Visit note: cell bank, red cap insert for cryovials

The customer keeps samples in 2 ml cryogenic vials, packed in freezer boxes. Staff lift vials out to read them, and the samples warm. They want a red insert for the top of the screw cap that shows from above what the vial holds. Expect 2,000,000 a year.

**Fit.** The cap is HDPE, 13.5 mm across, with a plain round well in its top: 10.5 ±0.03 mm at the mouth, narrowing about 2.5 degrees a side, 3.6 mm deep, with a rounded corner at the floor. Nothing may stand above the cap, because the box lid is close.

**Use**
- Staff write on it with a marker. They need a flat area at least 6 mm high.
- It goes in with a bare thumb, any way round. They would like 30 N at most. A clumsy thumb can reach 100 N.
- They lift the vial by the insert with forceps, tips up to 2 mm thick. A full vial weighs 0.04 N, but frost in the box can bring the pull to 1 N. The insert must still hold at 2 N after long storage.
- It must come out whole with a hand pick when a vial is recoded.

**Environment.** Liquid nitrogen at -196 C to a thawing bath at 37 C. It is rinsed with water and wiped briefly with 70% ethanol or dilute bleach. It never touches the sample. The red must not wear off.

**Cost.** One euro cent each, bagged in bulk, leaving the works.

**Our side.** We mould small plastic laboratory ware. Our tools open in one straight line, without slides, and nobody is free to trim or finish pieces by hand.

The designer's answer:

**What has to hold, and what has to let go**

The insert must stay in at 2 N, go in under a thumb and come out with a pick. The well has plain walls, so there is nothing to snap behind. Glue would add a step and make recoding hard. That leaves friction against the cap's wall.

A flange over the cap's top would give a definite stop, but it would stand above the cap. Small ribs on the rim would accept looser tolerances, but a stiff rib on polyethylene dents the cap instead of crushing itself. I choose a plain tapered disc, slightly larger than the well, and let the cap's soft wall be the spring. It has no shoulder, so the press ends when the thumb lands on the cap's top with the disc flush.

**Where the forceps go**

A raised knob is ruled out by the box lid, so the grip must be an opening. A slot 2.3 mm high across the centre would leave (10.6 - 2.3) / 2 = 4.15 mm of writing height on each side, and the customer needs 6. A notch cut in from the edge would leave more, but it would break the ring that presses on the cap.

So the opening is an arched window near one edge, with its straight side toward the centre and a closed bridge outside it. At the face the straight side lies 1.6 mm from the centre, which leaves 5.3 + 1.6 = 6.9 mm for writing. The window is 2.3 mm high and 6.6 mm wide there, and takes a tip 2 mm thick and up to 3 mm wide at its middle. The bridge is 1.4 mm wide at the face. Air leaves through the window, at the latest when the thumb lifts, and trapped liquid nitrogen boils off the same way.

**The rim in the well**

I make the disc 10.6 mm across at the face, 0.1 mm over the well's mouth. The cap varies by ±0.03 mm. If I hold the disc to ±0.02, the interference stays between 0.05 and 0.15 mm. At ±0.1 on the disc, the loosest pair would have a gap of 0.03 mm and the disc would fall out.

The rim's draft is 3 degrees a side. At 1 degree the back would measure 10.51 mm and would not drop into the 10.5 mm mouth. At 5 degrees only the first 1.1 mm below the face would touch, and the disc could rock. At 3 degrees the interference runs from 0.10 mm at the face to 0.06 at the back, so the rim bears over almost its full height. With a 0.2 mm radius on the back edge, the back's flat is 9.96 mm across and finds the mouth easily. The rim is tight only over the last 0.05 / tan 3° = 1 mm of travel.

I estimate 135 N between the cap's wall and the rim at the nominal fit, 45 N at the loosest and 226 N at the tightest, all still to be tested. With a friction of 0.15 and the well's slope of tan 2.5° = 0.044:

- Pressing in: 135 × (0.15 + 0.044) = 26 N, and 44 N at the tightest.
- Pulling straight out: 135 × (0.15 - 0.044) = 14 N, 24 N at the tightest and 4.8 N at the loosest.
- Loosest fit after the cap has relaxed by half: 2.4 N.

**Plate and ring**

A plain wafer 1.8 mm thick would be the cheapest shape. At the loosest fit it has about five sixths of the grip, because grip follows interference times rim length. That is 2.0 N after relaxing, with nothing to spare over the 2 N asked. A solid disc of 2.5 mm grips well, but cooling time goes with thickness squared: at least (2.5 / 2.1)² = 1.4 times as long in the tool as a hollow disc that is 2.1 mm through its thickest corner, against a one-cent aim.

So the disc is 2.5 mm thick at the rim and hollow behind, with a writing plate of 1.8 mm inside a ring wall 1.2 to 1.3 mm wide. The hollow also gives a hooked pick 3.6 - 1.8 = 1.8 mm between plate and well floor, where a solid disc would leave 1.1.

The pick sets the plate's thickness. At the tightest fit and a friction of 0.2 it pulls 226 × (0.2 - 0.044) = 35 N on the window's straight edge, and about 50 N if the disc has been pushed in too deep. I take a strip 3 mm wide along that edge as a beam of 6.7 mm span on free ends: 50 × 6.7 / 4 = 84 N·mm, over 3 × 1.8² / 6 = 1.62 mm³, gives 52 MPa. A 1.5 mm plate would see 74 MPa, past the 62 MPa at which polycarbonate yields, and would cool in about a fifth less time. The root between plate and ring has a radius of 0.65 mm, and the window's 0.4 mm corners run out in it.

**Polycarbonate, red right through**

Polycarbonate yields at about 62 MPa and keeps some toughness in deep cold. Polystyrene is cheaper, but it is brittle and would crack under the pick. Polyethylene holds marker ink badly and is as soft as the cap. Polycarbonate also shrinks less than the cap in the cold, so the grip tightens. The disc weighs 0.19 g; at roughly 4 euros a kilo that is 0.08 cent of resin, so the tougher plastic is affordable. Colour in the resin cannot wear off and needs no coating.

**A disc that drops out finished**

At two million a year this is injection moulding in a two-plate tool with many impressions. The tool parts at the writing face, the widest place, and the rim tapers from there toward the back. One core forms the hollow and the window with 1 degree of draft and shuts off against the other half, so no slide is needed. The window's arch follows the hollow's wall. The flat underside of the plate leaves room for ejector pins.

A tunnel gate enters the rim 1.6 mm below the face, 29 degrees round from the window's crown, and shears off on ejection. Its oval scar, 1.4 × 1.0 mm, is flush at the edge toward the face and 0.05 mm proud at the other. Nobody trims it.

Face and rim carry a fine spark-eroded grain, VDI 3400 no. 33, about 0.02 mm deep, so that the marker bites. It is called out to the toolmaker and drawn smooth. The 3 degrees of draft also free this grain from the steel. Shrinkage of 0.6% is 0.06 mm on the diameter, three times the tolerance, so each impression is cut small and opened up until its discs pass a ring gauge.

There are no bought parts and there is no assembly. The discs are moulded, parted from the runners, cooled, gauged, counted and bagged. The user writes on the disc, clears ice from the well, lays the disc in back first and presses it flush.

**Check against the brief**

- Fits the well, nothing above the cap: met once pressed flush. At the tightest fit that takes 44 N, and a lighter push leaves the disc proud, so with the 30 N asked it is missed there.
- Any way round: met for any turn, as rim and well are round; the face must look up.
- Writing height of 6 mm: met, 6.9 mm at the middle and at least 6 mm across a width of 5.8 mm. Marker on the grain: to be tested.
- Thumb press of 30 N: missed at the tightest fit, 44 N; 26 N at nominal, or 33 N if the friction is 0.2. A smaller disc would press in more easily but soon lose the 2 N hold, so I ask the buyer: is 44 N acceptable on the tightest caps, or 226 × (0.2 + 0.044) = 55 N at the higher friction?
- Thumb of 100 N: to be tested. On a patch 6 mm across, the window's corners of a 1.5 mm plate would just yield, at about 62 MPa. Bending stress falls with thickness squared, so at 1.8 mm I estimate 62 × (1.5 / 1.8)² = 43 MPa there, and 19 MPa with the thumb spread over the face.
- Forceps tips of 2 mm: one tip enters the 2.3 mm window; how surely forceps hold the disc for lifting is to be tested. A tip of the full 2 mm can't hook into the 1.8 mm under the plate: either that room must grow, or the buyer must say whether thinner tips will do.
- Holding 2 N after storage: to be tested; estimated 2.4 N for a straight pull at the loosest fit. At 37 C the cap widens about 0.01 mm more than the disc, a fifth of the 0.05 mm interference, which leaves at most 2.4 × 0.8 = 1.9 N: missed. Caps or discs need a closer tolerance.
- Out whole with a pick: to be tested, also cold, where the grip is tighter than in my sums. The cold pull, and the plate's stress under it, must be worked out before release.
- -196 to 37 C: to be tested in real caps, once the stress in the cap's wall as it shrinks onto the disc is worked out.
- Cleaning: to be tested on seated discs; water and brief wipes should suit polycarbonate. Strong solvents and long alkaline soaks attack it.
- Colour that cannot wear off: met, red right through.
- Straight-opening tool: met. No trimming: to be tested, by the gate's scar on the first shots.
- One cent, at two million a year: not costed. Impressions, cycle time, tool, gauging and bagging are still to be worked out. The thin plate, the self-shearing gate and the uncoated single piece serve it.

The plain rim has its price. It depends on gauged tools and on the cap keeping its size. In a well with only 0.5 to 1 degree of taper, just a band at the face would grip, and a push on one side could tip the disc. A pusher narrower than the well can sink the disc about 0.7 mm; the tightest one then needs about 50 N to pull out, the pull that the plate is sized for. The pick must be tried under a sunk disc, where it has the least room, 3.6 - 1.8 - 0.7 = 1.1 mm. If the gate breaks on a flat instead of along the rim, its scar could stand about 0.1 mm proud, so I check that on the first shots and measure real caps before steel is cut.

The model below has the rim that takes 44 N at the tightest fit; one that stays under 30 N there and still holds 2 N at the loosest isn't worked out. I don't release it for toolmaking until the buyer has answered on the press force and the forceps tips, and the hold at 37 C and the loads in the cold are worked out, since each may alter the disc.

design.py (build123d, millimetres) builds the pieces and their assembly, and ends with product, the parts list, where each made piece names the folder of its shop programs. Its other words: bodies: what moves as one, the first standing still; order: each copy with the way it comes from, and how far; stands: false if it is held, hung or bolted down; part_of: the larger machine; yearly: how many are made in a year; spec: the ratings, loads, sizes and flows of such a product.

FILE: design.py
from math import radians, tan

from build123d import *


# The rim is a light press fit in the HDPE cap's well, which has its maker's own size and no standard.
# The well is about 3.6 deep: the press ends when the thumb or a flat pusher lands on the cap's top.
WELL_D, WELL_DRAFT = 10.5, 2.5  # at the mouth, +-0.03
INTERFERENCE = 0.1  # on the diameter with the face flush, 0.05 to 0.15 at the limits
DISC_D = WELL_D + INTERFERENCE
DISC_TOLERANCE = 0.02  # each way; every impression is cut small and opened up to the ring gauge
THICKNESS = 2.5
RIM_DRAFT = 3  # the least that frees the grain from the tool, so that the whole rim bears on the well
RIM_SLOPE = tan(radians(RIM_DRAFT))
LEAD_IN_R = 0.2
GRAIN = "VDI 3400 no. 33"  # on face and rim, about 0.02 deep and drawn smooth

# A ring wall stands behind the writing plate, so that forceps or a pick can hook under the plate.
BORE_D = 7.9  # at the back
CORE_DRAFT = 1
PLATE = 1.8  # thick enough to bear a pick under its straight edge, even with the disc sunk in the well
ROOT_R = 0.65  # between plate and ring wall, within the hollow's depth; the window's corners run out in it

# The window is a segment of the bore; its sizes are those of the core at the back.
SILL = 1.55  # straight side, from the centre
CORNER_R = 0.4

# The tunnel gate's steel edge shears along the pull and leaves an oval scar on the rim.
GATE_ANGLE = 29  # clockwise from the window's crown
GATE_DROP = 1.6  # below the face
GATE_W, GATE_H = 1.4, 1.0
SHEAR_R = DISC_D / 2 - (GATE_DROP - GATE_H / 2) * RIM_SLOPE


def make_coder_disc():
    """The writing face lies on z = 0 and looks up; the gate is toward +y."""
    back = Plane.XY.offset(-THICKNESS)
    with BuildPart() as scar:
        with BuildSketch(Plane.XZ):
            with Locations((0, -GATE_DROP)):
                Ellipse(GATE_W / 2, GATE_H / 2)
        extrude(amount=-DISC_D / 2)
        Cylinder(SHEAR_R, 2 * THICKNESS, mode=Mode.INTERSECT)

    with BuildPart() as disc:
        # Face and rim, with the gate's scar
        with BuildSketch():
            Circle(DISC_D / 2)
        extrude(amount=-THICKNESS, taper=RIM_DRAFT)
        add(scar.part)

        # Hollow back
        with BuildSketch(back):
            Circle(BORE_D / 2)
        extrude(amount=THICKNESS - PLATE, taper=CORE_DRAFT, mode=Mode.SUBTRACT)
        fillet(disc.faces().filter_by(Plane.XY).sort_by(Axis.Z)[1].edges(), ROOT_R)
        fillet(disc.faces().sort_by(Axis.Z)[0].outer_wire().edges(), LEAD_IN_R)

        # Window
        with BuildSketch(back.rotated((0, 0, GATE_ANGLE))) as window:
            Circle(BORE_D / 2)
            split(bisect_by=Plane.ZX.offset(SILL))
            fillet(window.vertices(), CORNER_R)
        extrude(amount=THICKNESS, taper=CORE_DRAFT, mode=Mode.SUBTRACT)
    return disc.part


if __name__ == "__main__":
    coder_disc = make_coder_disc()
    assembly = Compound(children=[
        Location((0, 0, DISC_D / 2), (90, -90, -GATE_ANGLE)) * coder_disc,  # Coder disc-1
    ])

DISC = "Coder disc-1"
CAP = "cryovial cap"
FACE_AT = [0, 0, DISC_D / 2]
SILL_AT = [PLATE, 0, DISC_D / 2 + SILL]
GRIP = "friction of the rim in the stretched wall of the cap"
WEDGE = round(INTERFERENCE / 2 / RIM_SLOPE, 1)  # travel over which the rim is tight
RIM_N, FRICTION = 135, 0.15  # the cap's wall on the seated rim
PRESS_N = round(RIM_N * (FRICTION + tan(radians(WELL_DRAFT))))
PULL_N = round(RIM_N * (FRICTION - tan(radians(WELL_DRAFT))))
STOP_N, THUMB_GIVE = 45, 0.1  # the thumb as it lands on the cap's top

product = {
    "name": "Cryovial cap colour coder, red",
    "yearly": 2000000,
    "pieces": {"Coder disc": {"folder": "coder_disc", "material": "PC", "finish": "#cf1a30 plastic"}},
    "bodies": {"disc": [DISC]},
    "order": [{"put": [DISC]}],
    "stands": False,  # the cap holds it
    "part_of": "cryogenic vial with a screw cap",  # an accessory that is sold on its own
    "spec": {
        "size": [THICKNESS, DISC_D, DISC_D],
        "grams": 0.19,
        "mates": [],  # the cap's well follows no standard
        "wetted": [],  # the disc stays outside the closed vial
        "meets": ["water", "ethanol", "bleach"],  # ethanol and bleach only as a brief wipe
        "range_c": [-196, 37],  # from liquid nitrogen to the thawing bath
        "loads": [
            {"on": DISC, "newtons": 100, "way": [1, 0, 0], "at": FACE_AT},  # a thumb's full force
            {"on": DISC, "newtons": 50, "way": [-1, 0, 0], "at": SILL_AT},  # a pick under a sunk disc, at the tightest fit and a friction of 0.2
        ],
        "acts": [
            {"act": "pick up the disc", "mate": "bench", "grip": DISC, "at": FACE_AT, "by": ["weight"],
             "curve": [[0, 0.0019], [20, 0.0019]], "source": "worked"},
            {"act": "write on the face", "mate": "marker pen", "grip": DISC, "at": FACE_AT, "hold": DISC,
             "by": ["drag of the pen on the grain"], "curve": [[0, 0], [0.2, 0.4], [6, 0.3]], "source": "estimated"},
            {"act": "press into the cap", "mate": CAP, "grip": DISC, "at": FACE_AT,
             "by": [GRIP, "top of the cap under the thumb"],
             "curve": [[0, 0], [THICKNESS - WEDGE, 0], [THICKNESS, PRESS_N], [THICKNESS + THUMB_GIVE, STOP_N]],
             "source": "worked"},
            {"act": "lift the vial with forceps", "mate": "cryovial", "grip": DISC, "at": SILL_AT,
             "by": ["forceps", "ice", "weight of the full vial"],
             "curve": [[0, 0], [0.5, 1], [2, 0.04], [50, 0.04]], "source": "estimated"},
            # The curve is a straight pull at the tip; a pick levers and tilts the disc
            {"act": "pry out with a pick", "mate": CAP, "grip": DISC, "at": SILL_AT, "by": ["pick", GRIP],
             "curve": [[0, PULL_N], [WEDGE, 0], [THICKNESS, 0]], "source": "worked"},
        ],
    },
}
